We've got an integrator building a cell for one customer, a plant that spot welds the stainless side walls of metro coaches, and they want a robot-carried C-type spot welding gun from us. Expect about 20 a year. It has to weld 900 mm in from the panel's edge at 11 kN, and close at 300 mm/s. The panels have stiffeners up to 80 mm tall on one face, either way up and never nearer than 30 mm to a weld, and the open gun must pass over them. The jig's posts leave 85 mm ahead of the electrode axis. Panels brush the gun on the way in and their faces stay visible, so no scratches.

The robot can carry 300 kg. Keep the gun under 275 kg, on an ISO 9409-1-160-11-M12 flange with a 100 mm spigot and 12 mm dowel. It has no spare servo axis, but its program can shift the gun while it clamps. Its 67 mm conduit brings 6 bar air that sags to 5, cooling water up to 18 l/min, 24 V, and 500 V at 1,000 Hz from the weld cabinet. Plan on 15 kA at 10 % duty. The cabinet trips at 30 mA earth leakage, so neither pole may touch the gun's frame or the robot. When the cell's stop cuts the 24 V, the electrodes must stay where they are. The plant stocks 20 x 22 caps to ISO 5821 and changes them by hand in the cell. They want five million welds out of the structure.

We're a small welding-equipment shop, so nothing that needs steel dies or moulds at this volume. Our tumbler takes pieces up to 300 mm; bigger edges have to be broken some other way.

---

**Where the room goes**

I put x = 0 on the electrode axis and z = 0 under the lower arm. The panel lies on the fixed lower tip, at z = 352. With an 80 mm stiffener hanging down I need that much free above everything on the lower arm. Outside the 30 mm round the weld, the highest thing there is the head of the link bolt at z = 252.5, which leaves 99 mm. For passing over stiffeners the tips open 100 mm, so 20 mm remains for the sheet and the robot's error. The throat is 1,000 deep and 330 high, less 2 mm wherever it is lined.

**Eleven kilonewtons behind an 85 mm line**

The robot has no spare axis, so a servo spindle would need its own drive and cabinet. Air is already there. At 5 bar, with about 8 % lost to friction, 11 kN needs 11,000 / (0.92 x 0.5) = 23,900 mm². A single piston of that area is 174 mm across, and its radius alone passes the 85 mm line. Two 125 mm pistons on one rod give 24,050 mm² in blocks 136 mm square. The furthest point forward is then the guide plate, at 74 mm. The price is height: the cylinder's tie rods end at z = 1,270, above the robot's flange face at 1,141.

The stack is four milled aluminium blocks, two turned barrels and four M12 tie rods. At 6 bar the rods share 14.4 kN, or 3.6 kN each. With the tips shut the pistons have 13 mm left. I give 5 mm to the frame's flex and 8 mm to dressing the caps.

Two 20 mm guide rods, 240 mm apart, run in long bronze bushes and keep the crosshead from turning.

**A C that is light enough**

The force opens the C with 11,000 N x 1,107 mm = 12.2 kN m at the middle of its back. Two 6061-T6 plates, 25 thick and 215 wide there, see 32 MPa in bending. Screw holes raise that to about 36, and the curve of the throat's corners to perhaps 45. Both plates together weigh about 59 kg. Steel of the same thickness would add over 110 kg and break the mass limit. Steel of a third the thickness would be as light and as stiff, but its edges could not hold the M12 threads that carry the front arm.

The plates stand 36 mm apart on turned spacers, and the return conductor runs in that gap. They are plasma cut, then milled. They are far too big for the tumbler, so their outlines are chamfered on the mill. A bent strip of 5052, softer than the stainless panels that brush it, lines the throat's lower edge, its back and its upper edge as far as the front arm. There a flat piece of the same sheet goes on under the arm's flange and sides. The rails under the bracket's pads are 5052 too, since steel ones would scratch. Button heads would stand 2.75 mm proud of the liner, so its screws are countersunk. Their M5 heads are 3.1 high and sit 3.5 deep, through the 2 mm liner and into the plates. Both liners are too long for the tumbler, so their edges are rounded by hand.

The upper arm cannot simply continue forward as plates, because the flexible conductor and the crosshead's lug are both 40 wide and the gap is 36. From x = -468 I bolt on a welded S355 box, 100 wide inside. Its two 10 mm sides, 210 deep, see 34 MPa at the root. The flange takes twelve M12 screws, the lowest pulled by about 4.2 kN each at a weld. The lower ones sit on both sides of each wall, because the lower half is what the weld tries to open.

The cylinder stands on a separate welded mount. Its two gussets take 11,000 x 78 mm = 860 N m at every weld, so they are bevelled from both faces and welded right through. The seats on the arm, the mount and the bracket's roof carry 2 mm of stock and are faced after stress relief.

**Hanging it from the wrist**

A flange on the back of the C would put the centre of mass some 640 mm off the wrist, about 1.5 kN m standing still. I put the wrist on top instead, at x = -625, about 50 mm from my estimated centre of mass: 245 kg x 9.81 x 0.05 = 120 N m. A steel bracket straddles the frame on aluminium pads. Two ribs under its roof carry the tilting moment to the sides. Thirty-two M10 bolts hold it, and loose shims take up 2 mm a side, so that it can be lowered over the pads. A stepped adapter goes on the robot first, and the finished gun is screwed to its rim from above.

**15 kA round a metre of throat**

With the transformer off the gun, heavy cables would have to follow the robot. With alternating current on the gun, the large throat loop would eat voltage. I buy a 160 kVA transformer with rectifier, 31.8 kg, and set it on a saddle over the frame.

The buses are bent copper bar, 30 x 25. The return bus is 1.74 m long. At 15 kA and 10 % duty, 4.7 kA rms, it makes about 910 W, which 4 l/min carries off with a rise of 3.3 K. Two copper tubes soldered along each bus do this and feed the electrodes as well. The moving joint is a pack of loose 0.1 mm foils. Its innermost foil bends on about 42 mm, a strain of 0.05 / 42 = 0.12 %.

The crosshead and lower block are lumpy shapes full of water ways, so they are sand cast in phosphor bronze, with 1.5° of draft, and milled where they mate. Bronze conducts far worse than copper. Water runs through both, but the heat it must take up still has to be worked out.

Phenolic laminate keeps both poles off the frame: clamps round the buses, a cup between rod and crosshead, bushes at the guide rods, a plate behind the lower block, bushes in its bolt holes and a cover on the link over the nose. The cup's floor works in compression, at about 41 MPa.

The 20 mm caps are small for this force, and a free taper would wedge until it split the cap. So each taper closes on a shoulder after 0.3 mm. The smallest shoulder is at the lower shank's foot. If it took all 11 kN it would see 11,000 / 92 mm² = 120 MPa.

**Air, water, leads**

Two closed-centre 5/3 valves, one for each stage, sit inside the bracket behind a proportional regulator. Their pilots are fed ahead of the regulator, so the gun can close softly at low pressure and then build force. Throttles in the cylinder's port elbows set the speed. Four 12 mm hoses run along the arm in acetal clips. Water splits at a brass manifold into three circuits. Sensors and valves meet in one junction box with one M23 socket. The conduit ends in a clamp on the bracket, so no plug carries its pull.

**Assembly and service**

The near plate lies flat while spacers, clamps and the return bus go on, and the far plate closes it. Liner, saddle, transformer and upper bus follow, then pads and bracket. The front arm with its liner, the mount and the cylinder come next, then the crosshead, the lower electrode and the link with its cover. A shim behind the mount lines the tips up fore and aft, and the lower block floats sideways on its bushes until they meet. Shanks have flats to hold while a cap is twisted off. The foil pack is a wearing part, and a window in the arm's deck lets a key reach its upper screws. The hood lies on its standoffs with its screws out.

**Check against the brief**

The model that follows doesn't yet have the rod lock with its vent valve called for below. They hold up its release.

- Reach, 900 mm: met. 997 at panel height, about 960 at the foot of a hanging stiffener.
- Stiffeners, 80 mm: met. 100 mm of opening, and 91 mm below the panel with caps fully dressed. The crosshead's 45 mm barrel stays inside the 30 mm zone.
- 85 mm ahead of the axis: met, 74.
- 11 kN at 5 bar: not shown. 24,050 x 0.5 x 0.92 = 11,060 N rests on my friction figure and on the regulator losing nothing, and a real one loses some. It needs a bypass round the regulator at full force, or more piston area, and then a test.
- 300 mm/s: to be tested. The two valves must pass 7.2 l/s between them, measured at cylinder pressure, and their one regulator all of it.
- Mass, 275 kg: 245 by estimate, without the rod lock and vent valve called for below; to be weighed with them.
- Robot flange: met, with eleven M12 bolts on 160 mm, a 100 mm spigot and a 12 mm dowel.
- Conduit: met, in a clamp of 67 mm bore.
- Caps: not shown. The 0.3 mm to the shoulder is 0.03 mm of diameter, so the stocked caps' tolerance must be worked in, and their maker asked whether they bear 11 kN.
- 15 kA at 10 % duty: to be tested, mainly for heat in the bronze castings.
- Water, 18 l/min: 16 planned, to be tested.
- 30 mA trip: both poles are insulated, but phenolic takes up water, so it is to be tested wet. The live link over the nose passes the liner at under 3 mm, and spatter could bridge that. So a phenolic cover boxes in the link's rear end and edges. It is 92 wide, against the frame's 86, and roofs the joint between frame and lower block as well, to keep spatter out of both gaps; its material has to be tested against hot spatter.
- Standing still on a stop: not met. There is no brake; the ram stands on trapped air. Stopped in mid-stroke it runs on until the pressures balance, and a leak lets it creep, perhaps onto a hand that is changing a cap. A spring-applied rod lock, released by air only while the 24 V is on, must brake the moving ram and hold at least the 14.4 kN that the pistons make at 6 bar. Before caps are changed, a lockable valve must cut off the gun's air, the lock's included, and vent both sides of each piston. The lock's stopping distance has to be tested, and it will cost some height and mass. Its place on the rod, and a way to vent the cylinder past valves that shut all ports, still have to be worked out.
- No scratches: to be tested with real panels. The throat is faced with 5052 from the link's cover round to the front end of the upper arm, which costs 2 mm of throat height under that arm. The steel screw heads lie 3.5 - 3.1 = 0.4 mm below the face. The link bolt's head, though, stands 252.5 - 243 = 9.5 mm above the cover, and needs a soft cap or sinking.
- Five million welds: to be tested. The gusset roots are the weak spot among the welds. I estimate 77 MPa there against 79 allowed for ten million, too thin a margin for an estimate, so they need to be deeper. The frame's notch at x = -761 sees 11,000 x 761 / (50 x 182² / 6) = 30 MPa before its corners raise it; that peak must be worked out before release.
- No steel dies or moulds: met. The two castings need only patterns for sand.
- Edges too big for the tumbler: settled for the frame plates and liners, still open for the saddle, hood, front panel, buses, bracket and front arm, whose edges must be broken on the mill or by hand.

The frame's 5 mm of flex is large. There is no equaliser, so the robot's program must follow it at the fixed tip.

design.py (build123d, millimetres) builds the pieces and their assembly, and ends with product, the parts list, where each made piece names the folder of its shop programs. Part 1 of 4:

FILE: design.py
"""Robot-mounted deep-throat C-type spot welding gun: 11 kN, tandem air cylinder, MFDC transformer on board."""
from math import cos, radians, sin, sqrt, tan

from build123d import *


# x = 0 is the electrode line, y = 0 the gun's middle plane, z = 0 the underside of the lower arm.
UP, DOWN, NEAR, FAR, FRONT, REAR = (0, 0, 1), (0, 0, -1), (0, -1, 0), (0, 1, 0), (1, 0, 0), (-1, 0, 0)
SIDES = (-1, 1)
RISING, SINKING = (Align.CENTER, Align.CENTER, Align.MIN), (Align.CENTER, Align.CENTER, Align.MAX)

# Threads, fits and standard parts
PITCH = {3: 0.5, 4: 0.7, 5: 0.8, 6: 1, 8: 1.25, 10: 1.5, 12: 1.75}
FINE, PLUG_PITCH, TUBE_PITCH = 1.5, 1, 0.75
G18, G14, G38, G12 = 9.73, 13.16, 16.66, 20.96  # pipe threads, ISO 228
PITCH |= {G18: 0.907, G14: 1.337, G38: 1.337, G12: 1.814}
CLEAR = {3: 3.4, 4: 4.5, 5: 5.5, 6: 6.6, 8: 9, 10: 11, 12: 13.5}
CAP_HEAD = {4: 7, 5: 8.5, 6: 10, 8: 13, 10: 16, 12: 18}
COUNTERBORE = {8: 14.5, 10: 17.5, 12: 20}
KEY_SIZE = {4: 3, 5: 4, 6: 5, 8: 6, 10: 8, 12: 10}
SUNK_HEAD = {3: 6.72, 4: 8.96, 5: 11.2, 6: 13.44}
WASHER = {8: (8.4, 16, 1.6), 10: (10.5, 20, 2), 12: (13, 24, 2.5), 14: (15, 28, 2.5)}
LEAD_IN, SLIP, PRESS, WEDGE = 0.5, 0.04, 0.06, 0.03
DOWEL, DOWEL_RELIEF, SMALL_DOWEL = 12, 13, 8
FACING = 2  # stock on the seating faces of the weldments, milled off after welding
RING_GROOVE, RING_DEPTH = 2.7, 1.6  # for O-rings of 2 mm cord

# C-frame
PLATE, GAP = 25, 36
HALF, EDGE_Y = GAP / 2 + PLATE, (GAP + PLATE) / 2
BACK, THROAT_BACK, BELLY, JOINT, NOSE = -1215, -1000, -695, -468, -66
TOP, THROAT_TOP, THROAT_LOW, NOSE_LOW = 760, 550, 220, 122
THROAT_MID = (THROAT_TOP + THROAT_LOW) / 2
THROAT_R, SHOULDER_R, HEEL_R = 145, 170, 140
NOTCH_X, NOTCH_W, NOTCH_H, NOTCH_R = -761, 48, 28, 14
KEY_W, KEY_H, KEY_SLOT, KEY_PLAY = 30, 7, 11, 0.2
INSULATOR, INSULATOR_PROUD = 2, 1  # between the nose and the lower block
KEY_WAY = KEY_W + 2 * INSULATOR + KEY_PLAY
NOSE_MID, NOSE_BOLT_PITCH = (THROAT_LOW + NOSE_LOW) / 2, 68
SPACER_D, SPACER_BORE = 36, 12.2
SPACERS = [(-1150, 640), (-1165, 385), (-1130, 90), (-900, 50), (-690, 50), (-470, 95), (-230, 122), (-900, 705), (-509, 718)]
FRAME_DOWELS = [(-780, 690), (-350, 115)]
FRAME_SCREW_SINK = 10.5
LINER, LINER_SINK, LINER_NOSE, LINER_TOP_END = 2, 0.4, -132, -469  # the screws' heads lie so far below the face that panels brush
LINER_SCREWS = [-826 + 169 * k for k in range(5)]
LINER_TOP_SCREWS = (-805, -715, -610, -505)

# Secondary circuit
BUS_W, BUS_T, BUS_INSET, BUS_R = 30, 25, 5, 50
BUS_NOSE, UPPER_BUS_Z, UPPER_BUS_END = -76, 602, -296
TUBE_D, TUBE_WALL, TUBE_Y, TUBE_R = 8, 1, 8.5, 24
TUBE_TOP, TUBE_END, TUBE_KNEE, TUBE_TAIL, TUBE_DIP = 735, -985, -200, 42, 30
UPPER_TUBE_TOP, UPPER_TUBE_KNEE, UPPER_TUBE_TAIL, UPPER_TUBE_LIFTS = 682, -410, 40, (30, 22)
UPPER_TUBE_LEAN = 30  # of the front ends toward the far side, so that their hoses pass beside the shunt
UNION_D, UNION_GRIP, UNION_REACH = 16, 18, 22
CLAMP_L, CLAMP_DEEP, CLAMP_SCREW, CLAMP_HOLE, CLAMP_TUBES = 36, 64, 52, 10.5, 11.5
CLAMP_SLOTS = ((BUS_INSET - 0.2, BUS_T + 0.4, BUS_W / 2), (BUS_INSET + BUS_T, CLAMP_TUBES, BUS_W / 2 - 2))  # for bus and tubes: start, width, depth
# A clamp's place on the throat's edge, and the way from there into the frame; the last one holds the upper bus.
CLAMPS = [*(((x, THROAT_LOW), (0, -1)) for x in (-270, -560, -800)), ((THROAT_BACK, THROAT_MID), (-1, 0)),
          ((-825, THROAT_TOP), (0, 1)), ((SPACERS[-1][0], UPPER_BUS_Z - BUS_INSET), (0, 1))]
FRAME_SCREWS = [*SPACERS[:-1], *((x + u * CLAMP_SCREW, z + w * CLAMP_SCREW) for (x, z), (u, w) in CLAMPS), SPACERS[-1]]
RISER, TERMINAL_H, TERMINAL_PROUD, TERMINAL_PITCH = 45, 50, 10, 25
LINK_AT, LINK_W, LINK_T, LINK_REAR, LINK_FRONT = (-52, 0, 224), 64, 14, -78, 15
LINK_BEVELS = (9, 2.5)
LINK_FOOT, LINK_SCREWS = (-72, -24), (-60, -36)
COVER_X, COVER_Y, COVER_T, COVER_PLAY, COVER_BEVEL, COVER_WELL, COVER_SCREW = (-86, -4), 46, 5, 0.3, 3, 28, (-48, 22)
SHUNT_W, SHUNT_T, SHUNT_X, SHUNT_R, SHUNT_RISE, SHUNT_HEEL, SHUNT_FOOT = 40, 20, -228, 52, 60, 6, 124
SHUNT_SCREW, SHUNT_PITCH, SHUNT_PLATE, SHUNT_STUB = 96, 26, (52, 40, 10), 28

# Transformer and services
SADDLE_X, SADDLE_L, SADDLE_W, SADDLE_T = -860, 290, 320, 15
SADDLE_TOP = TOP + SADDLE_T
SADDLE_SCREWS = (-122, 0, 122)
TRAFO_X, TRAFO_L, TRAFO_W, TRAFO_H = -710, 290, 160, 125
TRAFO_FEET = [(x, s * 62) for x in (-250, -90) for s in SIDES]
TRAFO_PORTS, TRAFO_PORT_Y, TRAFO_PLUG, TRAFO_SENSOR, TRAFO_EARTH = (-145, -115), 45, (-25, 70), (-60, 95), (-275, 55)
TERMINALS = (33, 93)
TERMINAL_X = TRAFO_X + TERMINAL_PROUD
FRAME_EARTH = (-985, 715)
MANIFOLD_AT, MANIFOLD, GALLERY, GALLERY_D, BRANCH, MANIFOLD_SCREW = (-840, 122, SADDLE_TOP), (120, 68, 34), 18, 12, 30, 45
JUNCTION_AT, JUNCTION, SOCKET_PITCH, JUNCTION_SCREW = (-880, -120, SADDLE_TOP), (160, 36, 30), 20, 72
HOOD_X, HOOD_L, HOOD_Y, HOOD_T, HOOD_R, HOOD_HOLE = -816, 352, 212, 2, 3, 10
HOOD_LOW, HOOD_EAVE, HOOD_TOP, HOOD_SHOULDER, HOOD_TAPER, HOOD_CUT = 667, 922, 977, 36, 28, 38
STANDOFFS, STANDOFF_Z, STANDOFF_D, STANDOFF_STUD, STANDOFF_TAP, STANDOFF_FLATS = (-900, -760), 747, 18, 18, 17, 10
STANDOFF_L = HOOD_Y - HOOD_T - HALF
REST_L, REST_FOOT, REST_LEG = 180, 16, 22

# Bracket; its pads and side plates are drawn about the middle of the bolt grid
GRID_X, GRID_Z, GRID_PITCH = -567, 678, (58, 40)
GRID = [((i - 1.5) * GRID_PITCH[0], (k - 1.5) * GRID_PITCH[1]) for i in range(4) for k in range(4)]
TACKS, SIDE_DOWELS = ([(s * k * 15, z) for s, z in zip(SIDES, (18, 73))] for k in SIDES)
PAD_T, PAD_REAR, PAD_FRONT, PAD_LOW, PAD_TOP, PAD_FOOT = 67, -98, JOINT - GRID_X, -81, TOP - GRID_Z, -113
PAD_FEET = ((-73, -33), (47, PAD_FRONT))
PAD_DOWELS = [(-47, -97), (58, -97)]
PAD_SEAT, PAD_SLOT = 26, (12.6, DOWEL + SLIP)  # depth of the dowels' seats; length and width of the rear one
SHIM, PAD_BEVEL = 2, 3
SET_BACK = 1  # of the cut edges of rails, shims and sides, so that the front arm seats on the milled plates and pads alone
CUT_FRONT = PAD_FRONT - SET_BACK
RAIL_SCREWS, RAIL_SCREW_Y = (-63, 82), 30
STEEL, STEEL_R = 10, 12
PAD_Y = HALF + PAD_T + SHIM
CRANK, CRANK_Z, SIDE_TOP = 50, 92, 411
BRACKET_Y = PAD_Y + CRANK + STEEL
EAR, EAR_LOW, EAR_HIGH, EAR_R = -136, 325, 363, 30
ROOF_Z, ROOF_T, ROOF_REAR, ROOF_LIP = GRID_Z + SIDE_TOP, 12, -710, 2
WEB_X, WEB_LOW, WEB_NOTCH, WEB_SLOT = -600, 830, (200, 50), (20, 45)
WEB_FEET, WEB_WINDOW, WEB_WINDOW_AT = (76, 106), (44, 150), (120, 950)
RIBS, RIB_H, RIB_SNIPE, EYE_AT = (-685, -525), 45, 8, (-575, 146)
WRIST_X, ADAPTER_D, ADAPTER_RIM, ADAPTER_BOSS, ADAPTER_H = -625, 250, 20, 184, 40
ADAPTER_BORE, ADAPTER_PCD, ADAPTER_SINK, WRIST_SINK = 80, 226, 10.5, 13
WRIST_PCD, WRIST_SPIGOT, WRIST_SPIGOT_H = 160, 100, 8  # ISO 9409-1-160-11-M12
WRIST_BOLTS = [(WRIST_PCD / 2 * cos(radians(a)), WRIST_PCD / 2 * sin(radians(a))) for a in range(30, 360, 30)]
ADAPTER_SCREWS = [(ADAPTER_PCD / 2 * cos(radians(a)), ADAPTER_PCD / 2 * sin(radians(a))) for a in range(15, 360, 30)]
PANEL_W, PANEL_LOW, PANEL_T = 350, 817, 2
WINDOW_Y, WINDOW_Z, WINDOW, TRIM_LIP, TRIM_WALL = 25, 937, (200, 125), 4, 2
PANEL_SCREWS = [833 + 83 * k for k in range(4)]
RATING_AT, RATING = (-563, 960), (65, 52, 1)
DRESS_AT, DRESS_CLAMP, DRESS_BORE, DRESS_PITCH = (-490, 1068), (121, 30, 46), 67, 94  # half of a DIN 3015 clamp, size 7
DRESS_PLATE, DRESS_SCREWS, DRESS_STEP = (-150, 62, 36, 12), (-135, -85), (20, 4)
VALVES_Y, VALVES_Z, VALVE_PITCH, VALVE_PORT, VALVE_SCREW = -47, 911, 30, 13, 32
ISLAND, VALVE, AIR_LINE, EXHAUST = (38, 82, 76), (40, 27, 80), 25, 22
REGULATOR_Y, REGULATOR, WEB_SCREW, PILOT_FITTING = 39, 50, 17, 20
INLET = (WEB_X + AIR_LINE, 845)
WEB_SCREWS = [(y, VALVES_Z + s * WEB_SCREW) for y in (VALVES_Y, REGULATOR_Y) for s in SIDES]

# Front arm and cylinder mount
FLANGE_T, FLANGE_BOLT_Y, FLANGE_BOLTS, FLANGE_TAP = 18, 98, [586 + 46 * k for k in range(4)], 25
INNER_BOLTS, FLANGE_DOWELS = (566, 598), (638, 718)
FLANGE_WINDOW, FLANGE_WINDOW_Z = (40, 102), 645
ARM_BOLTS = [(s * y, z) for y, rows in ((FLANGE_BOLT_Y, FLANGE_BOLTS), (EDGE_Y, INNER_BOLTS)) for s in SIDES for z in rows]
ARM_ROOT, ARM_END, ARM_Y = JOINT + FLANGE_T, -102, 50
ARM_LINER_X, ARM_LINER_Y = [-426 + 104 * k for k in range(4)], (-105, 0, 105)  # screws under the sides and under the flange
ARM_LINER_SCREWS = [*((JOINT + FLANGE_T / 2, y) for y in ARM_LINER_Y), *((x, s * (ARM_Y + STEEL / 2)) for s in SIDES for x in ARM_LINER_X)]
HORN_X, HORN_TOP, HORN_R = -137, 800, 25
DECK_Z, DECK_T, DECK_END, DECK_WINDOW = 740, 5, -128, (60, 36)
HEAVY, MOUNT_X, MOUNT_Y, MOUNT_LOW = 20, -98, 62, 650
MOUNT_BOLTS = [(s * 36, 662 + 40 * k) for s in SIDES for k in range(3)]
MOUNT_DOWELS, LUG_WAY = (712, 765), (48, 40)
SHELF_Z, SHELF_FRONT, SHELF_W, SHELF_BORE = 806, 68, 192, 46
GUSSET_L, GUSSET_ROOT, GUSSET_TIP = 138, 46, 18
GUSSET_T, GUSSET_BEVEL = 15, 6.5  # bevelled from both faces where it meets the back; the weld fills the bevels
CLIP_AT, CLIP, CLIP_PITCH, CLIP_SLOT = (-256, 730), (24, 56, 16), 44, (30, 12)
SPARE_HOLES = [(x, 702) for x in (-327, -303)]
AIR_HOSE, PILOT_HOSE, WATER_HOSE, LEAD = 12, 6, 10, 5

# Cylinder
BORE, BARREL_D, LOWER_BARREL, UPPER_BARREL = 125, 133, 168, 141
BLOCK, BLOCK_T, BLOCK_R, SPIGOT_H, RECESS_D, RECESS_H, SPIGOT_SEAL, SPIGOT_BEVEL = 136, 25, 8, 6, 105, 3, 1.6, 0.8
TIE_SQUARE, TIE_D, TIE_HOLE, TIE_PROUD = 110, 12, 12.5, 13
TIES = [(i * TIE_SQUARE / 2, k * TIE_SQUARE / 2) for i in SIDES for k in SIDES]
PORT_WELL, PORT_WELL_D, GAUGE_WELL, GAUGE_WELL_D, NUT_WELL, RIM_SEAT = 42, 10, 45, 4, (36, 26), (50.5, 6.2)
GUIDE_Y, GUIDE_D, GUIDE_PLAY, GUIDE_L, GUIDE_STUD, GUIDE_THREAD = 120, 20, 0.1, 298, 52, 24
GUIDE_PLATE_T, BOSS_D, BOSS_H, BUSH_D, BUSH_RIM = 30, 44, 32, 26, (40, 3)
PLATE_CORNERS = [(74, 80), (66, 95), (12, 110)]
FOOT_T, FOOT_Y = 12, 106
FOOT_SCREWS = [(i * 45, k * 84) for i in SIDES for k in SIDES]
SHELF_DOWELS = [(s * 48, 0) for s in SIDES]
FOOT_Z = SHELF_Z + GUIDE_PLATE_T
FRONT_Z = FOOT_Z + FOOT_T
MID_Z = FRONT_Z + 2 * BLOCK_T + LOWER_BARREL
CAP_Z = MID_Z + 2 * BLOCK_T + UPPER_BARREL
ROD_D, ROD_PLAY, ROD_SPIGOT, ROD_END = 25, 0.08, 16, 20
ROD_THREAD, SEAT_RAMP, SEAT_SHORT = 14, 3, 2  # a piston seat's thread, its lead-in, and how far that ends inside the piston
GLAND_D, GLAND_RIM, GLAND_NOSE, GLAND_BODY = 40, (50, 6), 25, BLOCK_T + SPIGOT_H - RECESS_H
GLAND_SEALS, ROD_SEAL, SCRAPER, SCRAPER_SEAT, SNAP_RING = (12, -10), (21, 4, 30.2), (32, 4.5), 8.5, (30.1, 33.1, 1.2)
PISTON_D, LOWER_PISTON_T, UPPER_PISTON_T, PISTON_SEAL, PISTON_BORE_SEAL = 124.4, 36, 14, (116.2, 5.6), 4
BAND, BANDS, LOWER_SEAL, MAGNET = (122, 5.6), (2.5, 27.9), 10.8, (114, 5.2, 19.4)
STROKE, TIP_GAP = 100, 38  # with the tips shut the pistons have 13 mm left: 5 for the frame's flex, 8 for dressing the caps
OPENING = STROKE - TIP_GAP
BUMPER, BUMPER_PROUD, SENSOR_L, SENSOR_Z = (38, 68, 8), 2, 141, 960
BUMPER_Z = CAP_Z - BLOCK_T - SPIGOT_H - BUMPER_PROUD
UPPER_PISTON_Z = BUMPER_Z - OPENING - UPPER_PISTON_T
LOWER_PISTON_Z = 932
REAR_ROD_L = UPPER_PISTON_Z - LOWER_PISTON_Z - LOWER_PISTON_T
FRONT_ROD_L, ROD_END_L, ROD_THREAD_L, NUT_THREAD_L, RELIEF = 264, 44, 22, 25, (2.3, 3)
THREAD_START = RELIEF[1] - SEAT_SHORT  # above a piston
ROD_FLATS, FLAT_L, FRONT_ROD_FLATS, REAR_ROD_FLATS, GUIDE_FLATS = 3, 12, 4 - FRONT_ROD_L, 2, 4
ROD_TAP, COUPLING_TAP = ROD_THREAD_L + 4, 23
TIE_L, TIE_THREADS = CAP_Z + TIE_PROUD - FOOT_Z, (16, 22)
PORTS_Z = (FRONT_Z + BLOCK_T / 2, MID_Z - BLOCK_T / 2, MID_Z + BLOCK_T / 2, CAP_Z - BLOCK_T / 2)
PORT_NIPPLE, AIR_ELBOW, WATER_ELBOW = 20, (22, 28), (14, 24)

# Crosshead, lower block and electrodes
DRAFT, CAST_R, STOCK, BEYOND = 1.5, 3, 2, 200
HEAD_Z, HEAD_T, HEAD_NOSE, HEAD_FLAT, HEAD_EAR = 544, 28, 34, 45, 104
LUG_L, LUG_W, LUG_H, LUG_SEAT, LUG_SINK = 160, 40, 40, 60, 10
HEAD_BOSS_D, HEAD_BOSS_H, HEAD_BARREL_D, HEAD_BARREL_L, HEAD_RIB = 49, 64, 45, 79, (30, 18, 34)
CLAMP_LUG_W, SLIT, SLIT_DEPTH, CLAMP_X, CLAMP_SCREWS, SPOT_FACE = 24, 6, 30, 27, (38, 48, 58), 9.2
COUPLING_D, COUPLING_L, COUPLING_FLATS = 32, 32, (27, 10)
CUP_D, CUP_BORE, CUP_PITCH, CUP_SEAT, CUP_T, CUP_RIM, CUP_GAP = 30, 22, 2, 33, 3, 36, 0.5
CUP_RELIEF, CUP_NOSE = (3, 4), 5
CUP_L = HEAD_BOSS_H - CUP_SEAT + CUP_GAP + CUP_T
COUPLING_SPIGOT = CUP_L - CUP_T + CUP_GAP
EAR_HOLE, EAR_BUSH, EAR_BORE = 16, (26, 3, 11), 12.5
HEAD_WAYS = ((-72, 26), (-92, 11))  # water in and out: port's x, drilling's z
WATER_BORE, SHANK_BORE, WATER_TUBE, TUBE_THREAD = 11, 8, 6, 8
SEAT_Z = HEAD_Z + LUG_H - STOCK
COUPLING_Z = HEAD_Z + CUP_SEAT + CUP_T + COUPLING_SPIGOT + COUPLING_L
GUIDE_Z = HEAD_Z + HEAD_T - STOCK + EAR_BUSH[1] + WASHER[12][2]
STUB_D, POST_D, POST_H, POST_FLANGE, POST_SEAT, POST_WEB = 22, 32, 151, -40, -43, (21, 97, 20)
POST_BACK, POST_BOSS_D, POST_BOSS_Y, POST_RECESS = NOSE + INSULATOR, 24, -19, (5, 25)
POST_HOLE, NOSE_BUSH, NOSE_SLEEVE = 14.5, (20, 3, 22.5), (10.3, 13.5)
POST_PORT, POST_TUBE, POST_SPOT, POST_LINK, KEY_BEVEL = 58, (31, 50), 21, POST_FLANGE + 4, 0.8
HOLDER_THREAD, HOLDER_STUB, HOLDER_D, HOLDER_COLLAR, HOLDER_FLATS, LOWER_HOLDER, UPPER_HOLDER = 22, 20, 27, 3, 24, 15, 33
PILOT_D, PILOT_END, PILOT_SEAL, HOLDER_TAP = 18, 34, -31.7, HOLDER_STUB + 3
TAPER, SOCKET_D, SOCKET_GRIP, CAP_TAPER, CAP_GRIP = 0.1, 15.5, 20, 15, 10  # 1:10 electrode tapers, ISO 1089 and ISO 5821
SOCKET_DEPTH, CAP_D, CAP_L, CAP_FACE = SOCKET_GRIP + 3, 20, 22, 8
LOWER_SHANK, UPPER_SHANK, SHANK_FLATS, SEAT_EDGE = 42, 20, 4, 0.3
UPPER_SHANK_D, SHANK_GROOVES = 22, (5, 12)
LOWER_TIP = NOSE_LOW + POST_H + LOWER_HOLDER + LOWER_SHANK + CAP_L
UPPER_TIP = HEAD_Z - HEAD_BARREL_L - UPPER_HOLDER - UPPER_SHANK - CAP_L
LOWER_TUBE_Z, UPPER_TUBE_Z, TUBE_SHORT = NOSE_LOW + POST_TUBE[1] - TUBE_THREAD - 1, HEAD_Z + 22, 15
LOWER_TUBE_L, UPPER_TUBE_L = LOWER_TIP - TUBE_SHORT - LOWER_TUBE_Z, UPPER_TUBE_Z - UPPER_TIP - TUBE_SHORT
GAUGE_D = 32


# ---------------------------------------------------------------- features
def at(point, way=UP, x=None):
    """A place whose z axis points that way."""
    return Location(Plane(origin=point, z_dir=way, x_dir=x))


def on(way, points):
    """Places on a face that looks that way."""
    return Locations(*[at(p, way) for p in points])


def tap_drill(d, pitch=None):
    return round(d - (pitch or PITCH[d]), 1)


def drilled(d, depth):
    Cylinder(d / 2, depth, align=SINKING, mode=Mode.SUBTRACT)


def tapped(d, depth, pitch=None, core=None):
    """A blind thread, with its core drilled two pitches deeper, or to the depth given."""
    drilled(d, depth)
    drilled(tap_drill(d, pitch), core or depth + 2 * (pitch or PITCH[d]))


def passage(d, depth, angle=118):
    """A drilling that breaks into another, with the drill's point."""
    point = depth + d / 2 / tan(radians(angle / 2))
    add(revolve(half_section((0, 0), (d, 0), (d, -depth), (0, -point)), Axis.Z, mode=Mode.PRIVATE), mode=Mode.SUBTRACT)


def ported(d, depth, core, pitch=None):
    drilled(d, depth)
    passage(tap_drill(d, pitch), core)


def reamed(d, depth):
    """A seat with its lead-in."""
    drilled(d, depth)
    Cone(d / 2, d / 2 + LEAD_IN, LEAD_IN, align=SINKING, mode=Mode.SUBTRACT)


def countersunk(d, depth, below=0):
    """below: how far the screw's head lies under the face."""
    drilled(CLEAR[d], depth)
    Cone(d / 2, SUNK_HEAD[d] / 2 + below, (SUNK_HEAD[d] - d) / 2 + below, align=SINKING, mode=Mode.SUBTRACT)


def lined_thread(d, depth):
    """A thread under a liner, relieved at its mouth so that the sunk head bears on the liner alone."""
    reach = (SUNK_HEAD[d] - d) / 2 + LINER_SINK - LINER
    tapped(d, depth)
    drilled(d + 2 * reach + 0.4, reach + 0.2)


def corners(sketch, *points):
    return [sketch.vertices().sort_by_distance(p)[0] for p in points]


def half_section(*rows):
    """The sketch of a turned piece, from rows of diameter, z and, if the corner has one, its chamfer."""
    with BuildSketch(Plane.XZ) as section:
        Polygon(*[(row[0] / 2, row[1]) for row in rows], align=None)
        for d, z, size in (row for row in rows if len(row) == 3):
            chamfer(corners(section, (d / 2, z)), size)
    return section.sketch


def groove(root, crest, z, width):
    """A square groove from z up, between two diameters."""
    revolve(half_section((root, z), (crest, z), (crest, z + width), (root, z + width)), Axis.Z, mode=Mode.SUBTRACT)


def wrench_flats(d, z, flats=None):
    with Locations(*[(0, s * (d + (flats or d - ROD_FLATS)) / 2, z + FLAT_L / 2) for s in SIDES]):
        Box(d, d, FLAT_L, mode=Mode.SUBTRACT)


def hexagon(flats, z, height):
    with BuildSketch(Plane.XY.offset(z)) as section:
        RegularPolygon(flats / 2, 6, major_radius=False)
    return Solid.extrude(section.sketch.face(), (0, 0, height))


def strip(plane, points, radii, thickness):
    """The section of a bent strip, from the corners and radii of its middle line."""
    with BuildSketch(plane) as section:
        with BuildLine():
            FilletPolyline(*points, radius=radii)
        trace(line_width=thickness)
    return section.sketch


# ---------------------------------------------------------------- C-frame
def frame_outline():
    with BuildSketch(Plane.XZ) as outline:
        Polygon((BACK, 0), (BELLY, 0), (NOSE, NOSE_LOW), (NOSE, THROAT_LOW), (THROAT_BACK, THROAT_LOW),
                (THROAT_BACK, THROAT_TOP), (JOINT, THROAT_TOP), (JOINT, TOP), (BACK, TOP), align=None)
        fillet(corners(outline, (THROAT_BACK, THROAT_LOW), (THROAT_BACK, THROAT_TOP)), THROAT_R)
        fillet(corners(outline, (BACK, TOP)), SHOULDER_R)
        fillet(corners(outline, (BACK, 0)), HEEL_R)
        with Locations((NOTCH_X, THROAT_TOP)):
            RectangleRounded(NOTCH_W, 2 * NOTCH_H, NOTCH_R, mode=Mode.SUBTRACT)
        with Locations((NOSE, NOSE_MID)):
            RectangleRounded(2 * KEY_SLOT, KEY_WAY, 3.5, mode=Mode.SUBTRACT)
    return outline.sketch


def frame_plate(side):
    """A side plate of the C, with its inner face at y = 0. The far one takes the screw heads, so the near one is smooth; the near one alone dowels the front arm."""
    inward, outward, middle = (0, -side, 0), (0, side, 0), side * PLATE / 2
    with BuildPart() as plate:
        extrude(frame_outline(), PLATE, dir=outward)
        with on(inward, [*((GRID_X + x, 0, GRID_Z + z) for x, z in GRID), *((x, 0, STANDOFF_Z) for x in STANDOFFS)]):
            drilled(10, PLATE)
        with on(outward, [(GRID_X + x, side * PLATE, GRID_Z + z) for x, z in PAD_DOWELS]):
            reamed(DOWEL, PLATE)
        with on(inward, [(x, 0, z) for x, z in FRAME_DOWELS]):
            reamed(DOWEL, 18)
        if side < 0:
            with on(inward, [(x, 0, z) for x, z in FRAME_SCREWS]):
                tapped(10, 17.5)
            with on(outward, [(FRAME_EARTH[0], -PLATE, FRAME_EARTH[1])]):
                tapped(6, 14)
            with on(FRONT, [(JOINT, middle, z) for z in FLANGE_DOWELS]):
                reamed(DOWEL, 17)
        else:
            with on(outward, [(x, PLATE, z) for x, z in FRAME_SCREWS]):
                drilled(CLEAR[10], PLATE)
                drilled(COUNTERBORE[10], FRAME_SCREW_SINK)
        with on(UP, [(x, middle, THROAT_LOW) for x in LINER_SCREWS]):
            lined_thread(5, 12)
        with on(DOWN, [(x, middle, THROAT_TOP) for x in LINER_TOP_SCREWS]):
            lined_thread(5, 12)
        with on(UP, [(SADDLE_X + x, middle, TOP) for x in SADDLE_SCREWS]):
            tapped(8, 21)
        with on(FRONT, [(NOSE, middle, NOSE_MID + s * NOSE_BOLT_PITCH / 2) for s in SIDES]):
            tapped(10, 25)
        with on(FRONT, [(JOINT, middle, z) for z in INNER_BOLTS]):
            tapped(12, FLANGE_TAP)
    return plate.part


def make_near_plate():
    return frame_plate(-1)


def make_far_plate():
    return frame_plate(1)


def make_spacer():
    with BuildPart() as spacer:
        revolve(half_section((SPACER_BORE, 0, 0.5), (SPACER_D, 0, 1), (SPACER_D, GAP, 1), (SPACER_BORE, GAP, 0.5)), Axis.Z)
    return spacer.part


def throat_line(offset):
    """The throat's two rear corners and their radius, so far inside the frame."""
    return [(THROAT_BACK - offset, THROAT_LOW - offset), (THROAT_BACK - offset, THROAT_TOP + offset)], THROAT_R + offset


def liner_path():
    (low, high), radius = throat_line(-LINER / 2)
    return [(LINER_NOSE, low[1]), low, high, (LINER_TOP_END, high[1])], [radius, radius]


def make_liner():
    with BuildPart() as liner:
        extrude(strip(Plane.XZ, *liner_path(), LINER), HALF, both=True)
        with on(UP, [(x, s * EDGE_Y, THROAT_LOW + LINER) for x in LINER_SCREWS for s in SIDES]):
            countersunk(5, LINER, LINER_SINK)
        with on(DOWN, [(x, s * EDGE_Y, THROAT_TOP - LINER) for x in LINER_TOP_SCREWS for s in SIDES]):
            countersunk(5, LINER, LINER_SINK)
    return liner.part


# ---------------------------------------------------------------- secondary circuit
def terminal_screws(k):
    return [SADDLE_TOP + TERMINALS[k] + s * TERMINAL_PITCH / 2 for s in SIDES]


def return_bus_path():
    (low, high), radius = throat_line(BUS_INSET + BUS_T / 2)
    x = TERMINAL_X + BUS_T / 2
    return [(BUS_NOSE, low[1]), low, high, (x, high[1]), (x, SADDLE_TOP + TERMINALS[0] + TERMINAL_H / 2)], [radius, radius, BUS_R]


def make_return_bus():
    with BuildPart() as bus:
        extrude(strip(Plane.XZ, *return_bus_path(), BUS_T), BUS_W / 2, both=True)
        with on(REAR, [(TERMINAL_X, 0, z) for z in terminal_screws(0)]):
            drilled(CLEAR[10], BUS_T)
        with on(UP, [(LINK_AT[0] + x, 0, THROAT_LOW - BUS_INSET) for x in LINK_SCREWS]):
            drilled(CLEAR[8], BUS_T)
    return bus.part


def upper_bus_path():
    x, z = TERMINAL_X + RISER + BUS_T / 2, UPPER_BUS_Z + BUS_T / 2
    return [(UPPER_BUS_END, z), (x, z), (x, SADDLE_TOP + TERMINALS[1] + TERMINAL_H / 2)], [BUS_R]


def shunt_screws(side):
    return [side * SHUNT_SCREW + s * SHUNT_PITCH / 2 for s in SIDES]


def make_upper_bus():
    with BuildPart() as bus:
        extrude(strip(Plane.XZ, *upper_bus_path(), BUS_T), BUS_W / 2, both=True)
        with on(REAR, [(TERMINAL_X + RISER, 0, z) for z in terminal_screws(1)]):
            drilled(CLEAR[10], BUS_T)
        with on(DOWN, [(SHUNT_X + x, 0, UPPER_BUS_Z) for x in shunt_screws(-1)]):
            drilled(CLEAR[8], BUS_T)
    return bus.part


def cooling_tube_path():
    """Along the return bus from the nose to the saddle, and back under the saddle to the frame's open top."""
    ((rear, low), (_, high)), radius = throat_line(BUS_INSET + BUS_T + TUBE_D / 2)
    tail, front = (TUBE_KNEE + TUBE_TAIL * cos(radians(TUBE_DIP)), low - TUBE_TAIL * sin(radians(TUBE_DIP))), TERMINAL_X - TUBE_D / 2
    points = [tail, (TUBE_KNEE, low), (rear, low), (rear, high), (front, high), (front, TUBE_TOP), (TUBE_END, TUBE_TOP)]
    return [(x, 0, z) for x, z in points], [TUBE_R, radius, radius, BUS_R - (BUS_T + TUBE_D) / 2, TUBE_R]


def upper_tube_ways():
    """The ways in which the front and the rear end of an upper cooling tube point."""
    front, rear, lean = map(radians, (*UPPER_TUBE_LIFTS, UPPER_TUBE_LEAN))
    return (cos(front), sin(front) * sin(lean), sin(front) * cos(lean)), (sin(rear), 0, cos(rear))


def upper_cooling_tube_path():
    """Inside the upper bus's bend and on to the shunt's joint; both ends lift off the bar to give their unions room."""
    (_, (x, z), _), offset = upper_bus_path()[0], (BUS_T + TUBE_D) / 2
    x, z = x + offset, z + offset
    knees = (UPPER_TUBE_KNEE, 0, z), (x, 0, UPPER_TUBE_TOP)
    tail, top = (tuple(Vector(knee) + UPPER_TUBE_TAIL * Vector(way)) for knee, way in zip(knees, upper_tube_ways()))
    return [tail, knees[0], (x, 0, z), knees[1], top], [TUBE_R, BUS_R - offset, TUBE_R]


def bent_tube(points, radii):
    with BuildPart() as tube:
        with BuildLine() as path:
            FilletPolyline(*points, radius=radii)
        with BuildSketch(Plane(origin=path.line @ 0, z_dir=path.line % 0)):
            Circle(TUBE_D / 2)
            Circle(TUBE_D / 2 - TUBE_WALL, mode=Mode.SUBTRACT)
        sweep(path=path.line)
    return tube.part


def make_cooling_tube():
    return bent_tube(*cooling_tube_path())


def make_upper_cooling_tube():
    return bent_tube(*upper_cooling_tube_path())


def make_bus_clamp():
    """Half of an insulating clamp: x runs from the throat's edge into the frame, z = 0 is the joint of the two halves."""
    with BuildPart() as clamp:
        with Locations((1, 0, 0)):
            Box(CLAMP_DEEP - 1, CLAMP_L, GAP / 2, align=(Align.MIN, Align.CENTER, Align.MIN))
        for start, width, depth in CLAMP_SLOTS:
            with Locations((start, 0, 0)):
                Box(width, CLAMP_L, depth, align=(Align.MIN, Align.CENTER, Align.MIN), mode=Mode.SUBTRACT)
        with on(DOWN, [(CLAMP_SCREW, 0, 0)]):
            drilled(CLAMP_HOLE, GAP / 2)
    return clamp.part


def make_riser():
    with BuildPart() as riser:
        Box(TERMINAL_H, BUS_W, RISER, align=RISING)
        with Locations((0, 0, RISER)), GridLocations(TERMINAL_PITCH, 0, 2, 1):
            drilled(CLEAR[10], RISER)
    return riser.part


def make_nose_link():
    """Carries the current from the return bus over the nose to the lower block; the origin lies under its front screw."""
    drop = LINK_AT[2] - THROAT_LOW + BUS_INSET
    with BuildPart() as link:
        with Locations((LINK_REAR, 0, 0)):
            Box(LINK_FRONT - LINK_REAR, LINK_W, LINK_T, align=(Align.MIN, Align.CENTER, Align.MIN))
        chamfer(link.faces().sort_by(Axis.Z)[-1].edges().sort_by(Axis.X)[0], LINK_BEVELS[0])
        chamfer(link.faces().sort_by(Axis.Z)[-1].edges().sort_by(Axis.X)[-1], LINK_BEVELS[1])
        with Locations((LINK_FOOT[0], 0, 0)):
            Box(LINK_FOOT[1] - LINK_FOOT[0], BUS_W, drop, align=(Align.MIN, Align.CENTER, Align.MAX))
        with on(DOWN, [(0, 0, 0)]):
            drilled(CLEAR[12], LINK_T)
        with on(DOWN, [(x, 0, -drop) for x in LINK_SCREWS]):
            tapped(8, 16)
        with on(UP, [(COVER_SCREW[0], s * COVER_SCREW[1], LINK_T) for s in SIDES]):
            tapped(4, 9)
    return link.part


def make_link_cover():
    """Keeps spatter out of the gaps from the live link to the liner and from the lower block to the frame; shares the link's origin."""
    (rear, front), edge, side, top = COVER_X, THROAT_LOW - LINK_AT[2], LINK_W / 2 + COVER_PLAY, LINK_T + COVER_T
    with BuildPart() as cover:
        with Locations((rear, 0, edge + COVER_PLAY)):
            Box(front - rear, 2 * COVER_Y, top - edge - COVER_PLAY, align=(Align.MIN, Align.CENTER, Align.MIN))
        chamfer(cover.faces().sort_by(Axis.Z)[-1].edges(), COVER_BEVEL)
        machined(x=(LINK_REAR - COVER_PLAY, BEYOND), y=(-side, side), z=(-BEYOND, LINK_T))  # the link
        machined(x=(-BEYOND, LINK_REAR - COVER_PLAY), z=(-BEYOND, edge + LINER + COVER_PLAY))  # the liner's end
        machined(x=(NOSE - LINK_AT[0] - 1, BEYOND), z=(-BEYOND, COVER_PLAY))  # the lower block
        with on(UP, [(0, 0, top)]):
            drilled(COVER_WELL, COVER_T + 1)
        with on(UP, [(COVER_SCREW[0], s * COVER_SCREW[1], top) for s in SIDES]):
            countersunk(4, COVER_T, LINER_SINK)
    return cover.part


def make_shunt_plate():
    with BuildPart() as plate:
        with BuildSketch():
            RectangleRounded(*SHUNT_PLATE[:2], 4)
            with GridLocations(SHUNT_PITCH, 0, 2, 1):
                Circle(8 / 2, mode=Mode.SUBTRACT)
        extrude(amount=SHUNT_PLATE[2])
    return plate.part


def make_saddle():
    with BuildPart() as saddle:
        with BuildSketch():
            RectangleRounded(SADDLE_L, SADDLE_W, 12)
        extrude(amount=SADDLE_T)
        with on(UP, [(x, s * EDGE_Y, SADDLE_T) for x in SADDLE_SCREWS for s in SIDES]):
            drilled(CLEAR[8], SADDLE_T)
            drilled(COUNTERBORE[8], 8.5)
        with on(UP, [(TRAFO_X - SADDLE_X + x, y, SADDLE_T) for x, y in TRAFO_FEET]):
            drilled(CLEAR[10], SADDLE_T)
        for (x, y, _), spread, d in ((MANIFOLD_AT, MANIFOLD_SCREW, 6), (JUNCTION_AT, JUNCTION_SCREW, 5)):
            with on(UP, [(x - SADDLE_X + s * spread, y, SADDLE_T) for s in SIDES]):
                drilled(d, SADDLE_T)
    return saddle.part


def make_water_manifold():
    """Supply and return gallery, each with a G1/2 main and three G1/4 branches."""
    length, width, height = MANIFOLD
    with BuildPart() as manifold:
        Box(length, width, height, align=RISING)
        with on(REAR, [(-length / 2, s * GALLERY, height / 2) for s in SIDES]):
            tapped(G12, 15)
            drilled(GALLERY_D, length / 2 + BRANCH + 8)
        with on(UP, [(k * BRANCH, s * GALLERY, height) for k in (-1, 0, 1) for s in SIDES]):
            tapped(G14, 11, core=height / 2)
        with on(UP, [(s * MANIFOLD_SCREW, 0, height) for s in SIDES]):
            drilled(CLEAR[6], height)
    return manifold.part


def hood_path():
    """The hood's middle line across the gun, with z = 0 on its lower edges."""
    y, eave, top = HOOD_Y - HOOD_T / 2, HOOD_EAVE - HOOD_LOW, HOOD_TOP - HOOD_LOW - HOOD_T / 2
    return [(-y, 0), (-y, eave), (HOOD_SHOULDER - y, top), (y - HOOD_SHOULDER, top), (y, eave), (y, 0)], [HOOD_R + HOOD_T / 2] * 4


def hood_edge():
    """The hood's front edge, seen from the side."""
    eave, top, end = HOOD_EAVE - HOOD_LOW, HOOD_TOP - HOOD_LOW, HOOD_L / 2
    return [(end - HOOD_CUT, 0), (end, HOOD_CUT), (end, eave + HOOD_R), (end - HOOD_TAPER, top - 2 * HOOD_R), (end - HOOD_TAPER, top + 1)]


def make_hood():
    with BuildPart() as hood:
        extrude(strip(Plane.YZ, *hood_path(), HOOD_T), HOOD_L / 2, both=True)
        with BuildSketch(Plane.XZ):
            Polygon(*hood_edge(), *[(-x, z) for x, z in reversed(hood_edge())], align=None)
        extrude(amount=HOOD_Y + 1, both=True, mode=Mode.INTERSECT)
        with on(NEAR, [(x - HOOD_X, -HOOD_Y, STANDOFF_Z - HOOD_LOW) for x in STANDOFFS]):
            drilled(HOOD_HOLE, 2 * HOOD_Y)
    return hood.part


def rest_path():
    """The middle line of a hood rest, with y = 0 on the hood's wall and z = 0 on the standoffs."""
    return [(REST_FOOT, HOOD_T / 2), (HOOD_T / 2, HOOD_T / 2), (HOOD_T / 2, REST_LEG)], [HOOD_R + HOOD_T / 2]


def make_hood_rest():
    """An angle inside each wall: the hood slides in on the standoffs, and lies on them with its screws out"""
    with BuildPart() as rest:
        extrude(strip(Plane.YZ, *rest_path(), HOOD_T), REST_L / 2, both=True)
    return rest.part


def make_standoff():
    neck = 10 - RELIEF[0]
    with BuildPart() as standoff:
        revolve(half_section((0, -STANDOFF_STUD), (10, -STANDOFF_STUD, 1), (10, -RELIEF[1]), (neck, -RELIEF[1]), (neck, 0), (STANDOFF_D, 0, 0.5),
                             (STANDOFF_D, STANDOFF_L, 0.5), (0, STANDOFF_L)), Axis.Z)
        with Locations((0, 0, STANDOFF_L)):
            tapped(8, STANDOFF_TAP)
        wrench_flats(STANDOFF_D, STANDOFF_FLATS)
    return standoff.part


# ---------------------------------------------------------------- bracket
def make_near_pad():
    """Packs the bracket out from the frame and takes the front arm's bolts; y = 0 lies on the frame."""
    (a, b), (c, d) = PAD_FEET
    with BuildPart() as pad:
        with BuildSketch(Plane.XZ) as outline:
            Polygon((PAD_REAR, PAD_TOP), (PAD_REAR, PAD_LOW), (a, PAD_LOW), (a, PAD_FOOT), (b, PAD_FOOT), (b, PAD_LOW), (c, PAD_LOW),
                    (c, PAD_FOOT), (d, PAD_FOOT), (PAD_FRONT, PAD_TOP), align=None)
            fillet(corners(outline, (a, PAD_LOW), (b, PAD_LOW), (c, PAD_LOW)), 10.5)
        extrude(amount=PAD_T)
        chamfer(pad.faces().sort_by(Axis.Z)[-1].edges().sort_by(Axis.Y)[0], PAD_BEVEL)  # leads the bracket on
        with on(FAR, [(x, 0, z) for x, z in GRID]):
            drilled(CLEAR[10], PAD_T)
        with BuildSketch(Plane.XZ):
            with Locations(PAD_DOWELS[0]):
                SlotOverall(*PAD_SLOT)  # the front dowel places the pad; the rear one only keeps it from turning, so both always go in
        extrude(amount=PAD_T, mode=Mode.SUBTRACT)
        chamfer(pad.edges(Select.LAST).group_by(Axis.Y)[-1], LEAD_IN)
        with on(FAR, [(x, 0, z) for x, z in PAD_DOWELS[1:]]):
            reamed(DOWEL, PAD_T)
        with on(NEAR, [(x, -PAD_T, z) for x, z in PAD_DOWELS]):
            drilled(DOWEL_RELIEF, PAD_T - PAD_SEAT)
        with on(NEAR, [(x, -PAD_T, z) for x, z in TACKS]):
            tapped(5, 12)
        with on(NEAR, [(x, -PAD_T, z) for x, z in SIDE_DOWELS]):
            reamed(SMALL_DOWEL, 18)
        with on(FRONT, [(PAD_FRONT, HALF - FLANGE_BOLT_Y, z - GRID_Z) for z in FLANGE_BOLTS]):
            tapped(12, FLANGE_TAP)
        with on(DOWN, [(x, -RAIL_SCREW_Y, PAD_FOOT) for x in RAIL_SCREWS]):
            tapped(6, 17)
    return pad.part


def make_far_pad():
    with BuildPart() as pad:
        add(make_near_pad())
        mirror(about=Plane.XZ, mode=Mode.REPLACE)
    return pad.part


def make_bracket_shim():
    """The bracket comes down over the pads with this much room a side; the shims, chosen to suit, then slide in from the front"""
    with BuildPart() as shim:
        with BuildSketch(Plane.XZ):
            with Locations((PAD_REAR, PAD_LOW)):
                RectangleRounded(CUT_FRONT - PAD_REAR, PAD_TOP - PAD_LOW, 2, align=Align.MIN)
            for d, points in ((CLEAR[10], GRID), (CLEAR[5], TACKS), (CLEAR[SMALL_DOWEL], SIDE_DOWELS)):
                with Locations(*points):
                    Circle(d / 2, mode=Mode.SUBTRACT)
        extrude(amount=SHIM)
    return shim.part


def foot_rail(side):
    width = PAD_T + SHIM + STEEL
    with BuildPart() as rail:
        with BuildSketch() as outline:
            with Locations(((PAD_REAR + CUT_FRONT) / 2, side * width / 2)):
                Rectangle(CUT_FRONT - PAD_REAR, width)
            fillet(corners(outline, (PAD_REAR, side * PAD_T)), 8)
        extrude(amount=-STEEL)
        with on(DOWN, [(x, side * RAIL_SCREW_Y, -STEEL) for x in RAIL_SCREWS]):
            countersunk(6, STEEL, LINER_SINK)
    return rail.part


def make_near_rail():
    return foot_rail(-1)


def make_far_rail():
    return foot_rail(1)


def bracket_path(side):
    """A bracket side's middle line, seen along the gun; y = 0 lies on the shim."""
    low, high = side * STEEL / 2, side * (STEEL / 2 + CRANK)
    return [(low, PAD_LOW), (low, CRANK_Z), (high, CRANK_Z + CRANK), (high, SIDE_TOP)], [STEEL_R + STEEL / 2] * 2


def bracket_outline():
    with BuildSketch(Plane.XZ) as outline:
        Polygon((PAD_REAR, PAD_LOW), (CUT_FRONT, PAD_LOW), (CUT_FRONT, PAD_TOP), (PAD_FRONT, PAD_TOP + 2 * SET_BACK), (PAD_FRONT, SIDE_TOP),
                (EAR, SIDE_TOP), (EAR, EAR_HIGH), (PAD_REAR, EAR_LOW), align=None)
        fillet(corners(outline, (EAR, EAR_HIGH), (PAD_REAR, EAR_LOW)), EAR_R)
    return outline.sketch


def bracket_side(side):
    outward = (0, side, 0)
    with BuildPart() as plate:
        extrude(strip(Plane.YZ, *bracket_path(side), STEEL), -EAR, both=True)
        extrude(bracket_outline(), 2 * CRANK, both=True, mode=Mode.INTERSECT)
        for d, points in ((10, GRID), (5, TACKS)):
            with on(outward, [(x, side * STEEL, z) for x, z in points]):
                drilled(CLEAR[d], STEEL)
        with on(outward, [(x, side * STEEL, z) for x, z in SIDE_DOWELS]):
            reamed(SMALL_DOWEL, STEEL)
        with on(FRONT, [(PAD_FRONT, side * (STEEL / 2 + CRANK), z - GRID_Z) for z in PANEL_SCREWS]):
            tapped(5, 12)
        if side > 0:
            with on(outward, [(INLET[0] - GRID_X, STEEL + CRANK, INLET[1] - GRID_Z)]):
                drilled(G12, STEEL)  # air inlet
            with on(outward, [(DRESS_AT[0] + x - GRID_X, STEEL + CRANK, DRESS_AT[1] - GRID_Z) for x in DRESS_SCREWS]):
                drilled(8, STEEL)
    return plate.part


def make_near_bracket_side():
    return bracket_side(-1)


def make_far_bracket_side():
    return bracket_side(1)


def make_bracket_top():
    with BuildPart() as roof:
        with BuildSketch() as outline:
            with Locations(((ROOF_REAR + JOINT) / 2 - WRIST_X, 0)):
                Rectangle(JOINT - ROOF_REAR, 2 * (BRACKET_Y + ROOF_LIP))
            Circle(ADAPTER_D / 2 + 2)
            fillet(outline.vertices().group_by(Axis.X)[0].filter_by(lambda v: abs(v.Y) < BRACKET_Y), 30)
        extrude(amount=ROOF_T)
        with on(UP, [(0, 0, ROOF_T)]):
            reamed(WRIST_SPIGOT, ROOF_T)
        with on(UP, [(WRIST_PCD / 2, 0, ROOF_T)]):
            reamed(DOWEL, ROOF_T)
        with on(UP, [(x, y, ROOF_T) for x, y in ADAPTER_SCREWS]):
            drilled(10, ROOF_T)
        with on(UP, [(EYE_AT[0] - WRIST_X, s * EYE_AT[1], ROOF_T) for s in SIDES]):
            drilled(12, ROOF_T)  # for two M12 eye bolts, by which the gun is lifted to the robot
    return roof.part


def make_bracket_rib():
    """One before and one behind the wrist axis carry the gun's tilting moment from the roof to the sides"""
    with BuildPart() as rib:
        with BuildSketch(Plane.YZ) as outline:
            Rectangle(2 * (BRACKET_Y - STEEL), RIB_H, align=(Align.CENTER, Align.MAX))
            chamfer(outline.vertices().group_by(Axis.Y)[-1], RIB_SNIPE)
        extrude(amount=-STEEL)
    return rib.part


def make_bracket_web():
    """Ties the bracket's sides together and carries the valves; its feet stop the bracket on the pads, and its slot lets a key reach the upper bus's screws"""
    height, (inner, outer) = ROOF_Z - WEB_LOW, WEB_FEET
    with BuildPart() as web:
        with BuildSketch(Plane.YZ) as outline:
            Rectangle(2 * (BRACKET_Y - STEEL), height, align=(Align.CENTER, Align.MIN))
            with GridLocations(inner + outer, 0, 2, 1):
                Rectangle(outer - inner, WEB_LOW - TOP, align=(Align.CENTER, Align.MAX))
            fillet(corners(outline, *[(s * y, 0) for s in SIDES for y in WEB_FEET]), 6)
            with Locations((0, height)):
                RectangleRounded(WEB_NOTCH[0], 2 * WEB_NOTCH[1], 15, mode=Mode.SUBTRACT)
            with Locations((0, SADDLE_TOP + TERMINALS[1] - WEB_LOW)):
                RectangleRounded(*WEB_SLOT, 8, mode=Mode.SUBTRACT)
            with Locations(*[(s * WEB_WINDOW_AT[0], WEB_WINDOW_AT[1] - WEB_LOW) for s in SIDES]):
                RectangleRounded(*WEB_WINDOW, 15, mode=Mode.SUBTRACT)
            with Locations(*[(y, z - WEB_LOW) for y, z in WEB_SCREWS]):
                Circle(CLEAR[6] / 2, mode=Mode.SUBTRACT)
        extrude(amount=-STEEL)
    return web.part


def make_wrist_adapter():
    """Goes on the robot first, on a flange to ISO 9409-1-160-11-M12; the gun then hangs from its rim, whose screws stand clear of that flange."""
    spigot, top = WRIST_SPIGOT - SLIP, ADAPTER_H + WRIST_SPIGOT_H
    with BuildPart() as adapter:
        revolve(half_section((ADAPTER_BORE, -WRIST_SPIGOT_H, 1), (spigot, -WRIST_SPIGOT_H, 1), (spigot, 0), (ADAPTER_D, 0, 1), (ADAPTER_D, ADAPTER_RIM, 1.5), (ADAPTER_BOSS, ADAPTER_RIM),
                             (ADAPTER_BOSS, ADAPTER_H, 1), (spigot, ADAPTER_H), (spigot, top, 1), (ADAPTER_BORE, top, 1)), Axis.Z)
        with on(DOWN, [(x, y, 0) for x, y in WRIST_BOLTS]):
            drilled(CLEAR[12], ADAPTER_H)
            drilled(COUNTERBORE[12], WRIST_SINK)
        with on(UP, [(WRIST_PCD / 2, 0, ADAPTER_H)]):
            reamed(DOWEL, ADAPTER_H)
        with on(UP, [(x, y, ADAPTER_RIM) for x, y in ADAPTER_SCREWS]):
            drilled(CLEAR[10], ADAPTER_RIM)
            drilled(COUNTERBORE[10], ADAPTER_SINK)
    return adapter.part


def make_dress_plate():
    """Carries the clamp in which the robot's conduit ends, so that no line is pulled or bent at its plug; x = 0 lies on the conduit's axis."""
    rear, front, width, thickness = DRESS_PLATE
    with BuildPart() as plate:
        with BuildSketch():
            with Locations(((rear + front) / 2, 0)):
                RectangleRounded(front - rear, width, 4)
            with Locations(*[(x, 0) for x in DRESS_SCREWS]):
                Circle(CLEAR[8] / 2, mode=Mode.SUBTRACT)
            with GridLocations(DRESS_PITCH, 0, 2, 1):
                Circle(6 / 2, mode=Mode.SUBTRACT)
        extrude(amount=thickness)
        with Locations((DRESS_STEP[0], 0, 0)):
            Box(front, width, DRESS_STEP[1], align=(Align.MIN, Align.CENTER, Align.MIN), mode=Mode.SUBTRACT)  # clears the front panel's edge
    return plate.part


def window(inset):
    """The front panel's window, so far inside the outer edge of its trim."""
    with BuildSketch() as outline:
        RectangleRounded(WINDOW[0] - 2 * inset, WINDOW[1] - 2 * inset, 10 - inset)
    return outline.sketch


def make_front_panel():
    with BuildPart() as panel:
        with BuildSketch(Plane.YZ):
            RectangleRounded(PANEL_W, ROOF_Z + ROOF_T - PANEL_LOW, 2, align=(Align.CENTER, Align.MIN))
            with Locations((WINDOW_Y, WINDOW_Z - PANEL_LOW)):
                add(window(TRIM_LIP), mode=Mode.SUBTRACT)
            with Locations(*[(s * (BRACKET_Y - STEEL / 2), z - PANEL_LOW) for s in SIDES for z in PANEL_SCREWS]):
                Circle(CLEAR[6] / 2, mode=Mode.SUBTRACT)
        extrude(amount=PANEL_T)
    return panel.part

def make_rating_plate():
    with BuildPart() as plate:
        with BuildSketch():
            RectangleRounded(*RATING[:2], 2)
        extrude(amount=RATING[2])
    return plate.part


# ---------------------------------------------------------------- front arm and cylinder mount
def make_arm_flange():
    """Its lower half is pulled at each weld, and is bolted on both sides of each wall of the arm."""
    with BuildPart() as flange:
        with BuildSketch(Plane.YZ):
            RectangleRounded(2 * (PAD_Y + STEEL), TOP - THROAT_TOP, 8, align=(Align.CENTER, Align.MIN))
            with Locations((0, FLANGE_WINDOW_Z - THROAT_TOP)):
                RectangleRounded(*FLANGE_WINDOW, 8, mode=Mode.SUBTRACT)
        extrude(amount=FLANGE_T)
        with on(REAR, [(0, y, z - THROAT_TOP) for y, z in ARM_BOLTS]):
            drilled(CLEAR[12], FLANGE_T)
        with on(REAR, [(0, -EDGE_Y, z - THROAT_TOP) for z in FLANGE_DOWELS]):
            reamed(DOWEL, FLANGE_T)
        with on(DOWN, [(FLANGE_T / 2, y, 0) for y in ARM_LINER_Y]):
            lined_thread(3, 8)
    return flange.part


def make_arm_side():
    length, depth, horn, peak = ARM_END - ARM_ROOT, TOP - THROAT_TOP, HORN_X - ARM_ROOT, HORN_TOP - THROAT_TOP
    with BuildPart() as side:
        with BuildSketch(Plane.XZ) as outline:
            Polygon((0, 0), (length, 0), (length, peak), (horn, peak), (horn, depth), (0, depth), align=None)
            fillet(corners(outline, (horn, depth)), HORN_R)
            fillet(corners(outline, (horn, peak), (length, 0)), 2)
            with Locations((CLIP_AT[0] - ARM_ROOT, CLIP_AT[1] - THROAT_TOP)), GridLocations(0, CLIP_PITCH, 1, 2):
                Circle(5 / 2, mode=Mode.SUBTRACT)
            with Locations(*[(x - ARM_ROOT, z - THROAT_TOP) for x, z in SPARE_HOLES]):
                Circle(5 / 2, mode=Mode.SUBTRACT)
        extrude(amount=STEEL)
        with on(DOWN, [(x - ARM_ROOT, -STEEL / 2, 0) for x in ARM_LINER_X]):
            lined_thread(3, 8)
    return side.part


def make_arm_liner():
    """Covers the lower edges of the arm's flange and sides; x = 0 lies on the joint with the frame."""
    flange_y, end = PAD_Y + STEEL, ARM_END - JOINT
    half = [(0, -flange_y), (FLANGE_T, -flange_y), (FLANGE_T, -ARM_Y - STEEL), (end, -ARM_Y - STEEL), (end, -ARM_Y), (FLANGE_T, -ARM_Y)]
    with BuildPart() as liner:
        with BuildSketch() as outline:
            Polygon(*half, *[(x, -y) for x, y in reversed(half)], align=None)
            fillet(outline.vertices(), 3)
        extrude(amount=-LINER)
        with on(DOWN, [(x - JOINT, y, -LINER) for x, y in ARM_LINER_SCREWS]):
            countersunk(3, LINER, LINER_SINK)
    return liner.part


def make_arm_deck():
    """Closes the arm below its top edges; the window lets a key reach the shunt's screws"""
    with BuildPart() as deck:
        with BuildSketch():
            Rectangle(DECK_END - ARM_ROOT, 2 * ARM_Y, align=(Align.MIN, Align.CENTER))
            with Locations((SHUNT_X - SHUNT_SCREW - ARM_ROOT, 0)):
                RectangleRounded(*DECK_WINDOW, 10, mode=Mode.SUBTRACT)
        extrude(amount=DECK_T)
    return deck.part


def make_arm_nose():
    with BuildPart() as nose:
        with BuildSketch(Plane.YZ):
            Rectangle(2 * ARM_Y, HORN_TOP - MOUNT_LOW, align=(Align.CENTER, Align.MIN))
            RectangleRounded(LUG_WAY[0], 2 * LUG_WAY[1], 10, mode=Mode.SUBTRACT)
        extrude(amount=-HEAVY)
        with on(FRONT, [(0, y, z - MOUNT_LOW) for y, z in MOUNT_BOLTS]):
            drilled(12, HEAVY)
        with on(FRONT, [(0, 0, z - MOUNT_LOW) for z in MOUNT_DOWELS]):
            reamed(DOWEL, HEAVY)
    return nose.part


def make_mount_shim():
    """Its thickness lines the tips up; it draws out upward once the mount's bolts are slack"""
    slots = [(y, MOUNT_BOLTS[-1][1]) for y in (MOUNT_BOLTS[0][0], MOUNT_BOLTS[-1][0])] + [(0, MOUNT_DOWELS[-1])]
    with BuildPart() as shim:
        with BuildSketch(Plane.YZ):
            RectangleRounded(2 * ARM_Y, HORN_TOP - MOUNT_LOW, 2, align=(Align.CENTER, Align.MIN))
            for y, z in slots:
                with Locations((y, 0)):
                    SlotCenterToCenter(2 * (z - MOUNT_LOW), CLEAR[12], rotation=90, mode=Mode.SUBTRACT)
        extrude(amount=-SHIM)
    return shim.part


def make_mount_back():
    with BuildPart() as back:
        with BuildSketch(Plane.YZ) as outline:
            Rectangle(2 * MOUNT_Y, SHELF_Z - HEAVY - MOUNT_LOW, align=(Align.CENTER, Align.MIN))
            fillet(outline.vertices().group_by(Axis.Y)[0], 4)
        extrude(amount=HEAVY)
        with on(REAR, [(0, y, z - MOUNT_LOW) for y, z in MOUNT_BOLTS]):
            drilled(CLEAR[12], HEAVY)
        with on(REAR, [(0, 0, z - MOUNT_LOW) for z in MOUNT_DOWELS]):
            reamed(DOWEL, HEAVY)
    return back.part


def make_mount_shelf():
    """The origin lies on the cylinder's axis, in the top face; the rear edge stands clear of the back's milled face."""
    with BuildPart() as shelf:
        with BuildSketch() as outline:
            half = [(MOUNT_X + 1, -MOUNT_Y), (-SHELF_FRONT, -SHELF_W / 2), (SHELF_FRONT, -SHELF_W / 2)]
            Polygon(*half, *[(x, -y) for x, y in reversed(half)], align=None)
            fillet(outline.vertices().filter_by(lambda v: v.X > MOUNT_X + 2), 10)
            Circle(SHELF_BORE / 2, mode=Mode.SUBTRACT)
        extrude(amount=-HEAVY)
        with on(UP, [(x, y, 0) for x, y in FOOT_SCREWS]):
            drilled(12, HEAVY)
        with on(UP, [(x, y, 0) for x, y in SHELF_DOWELS]):
            reamed(DOWEL, HEAVY)
    return shelf.part
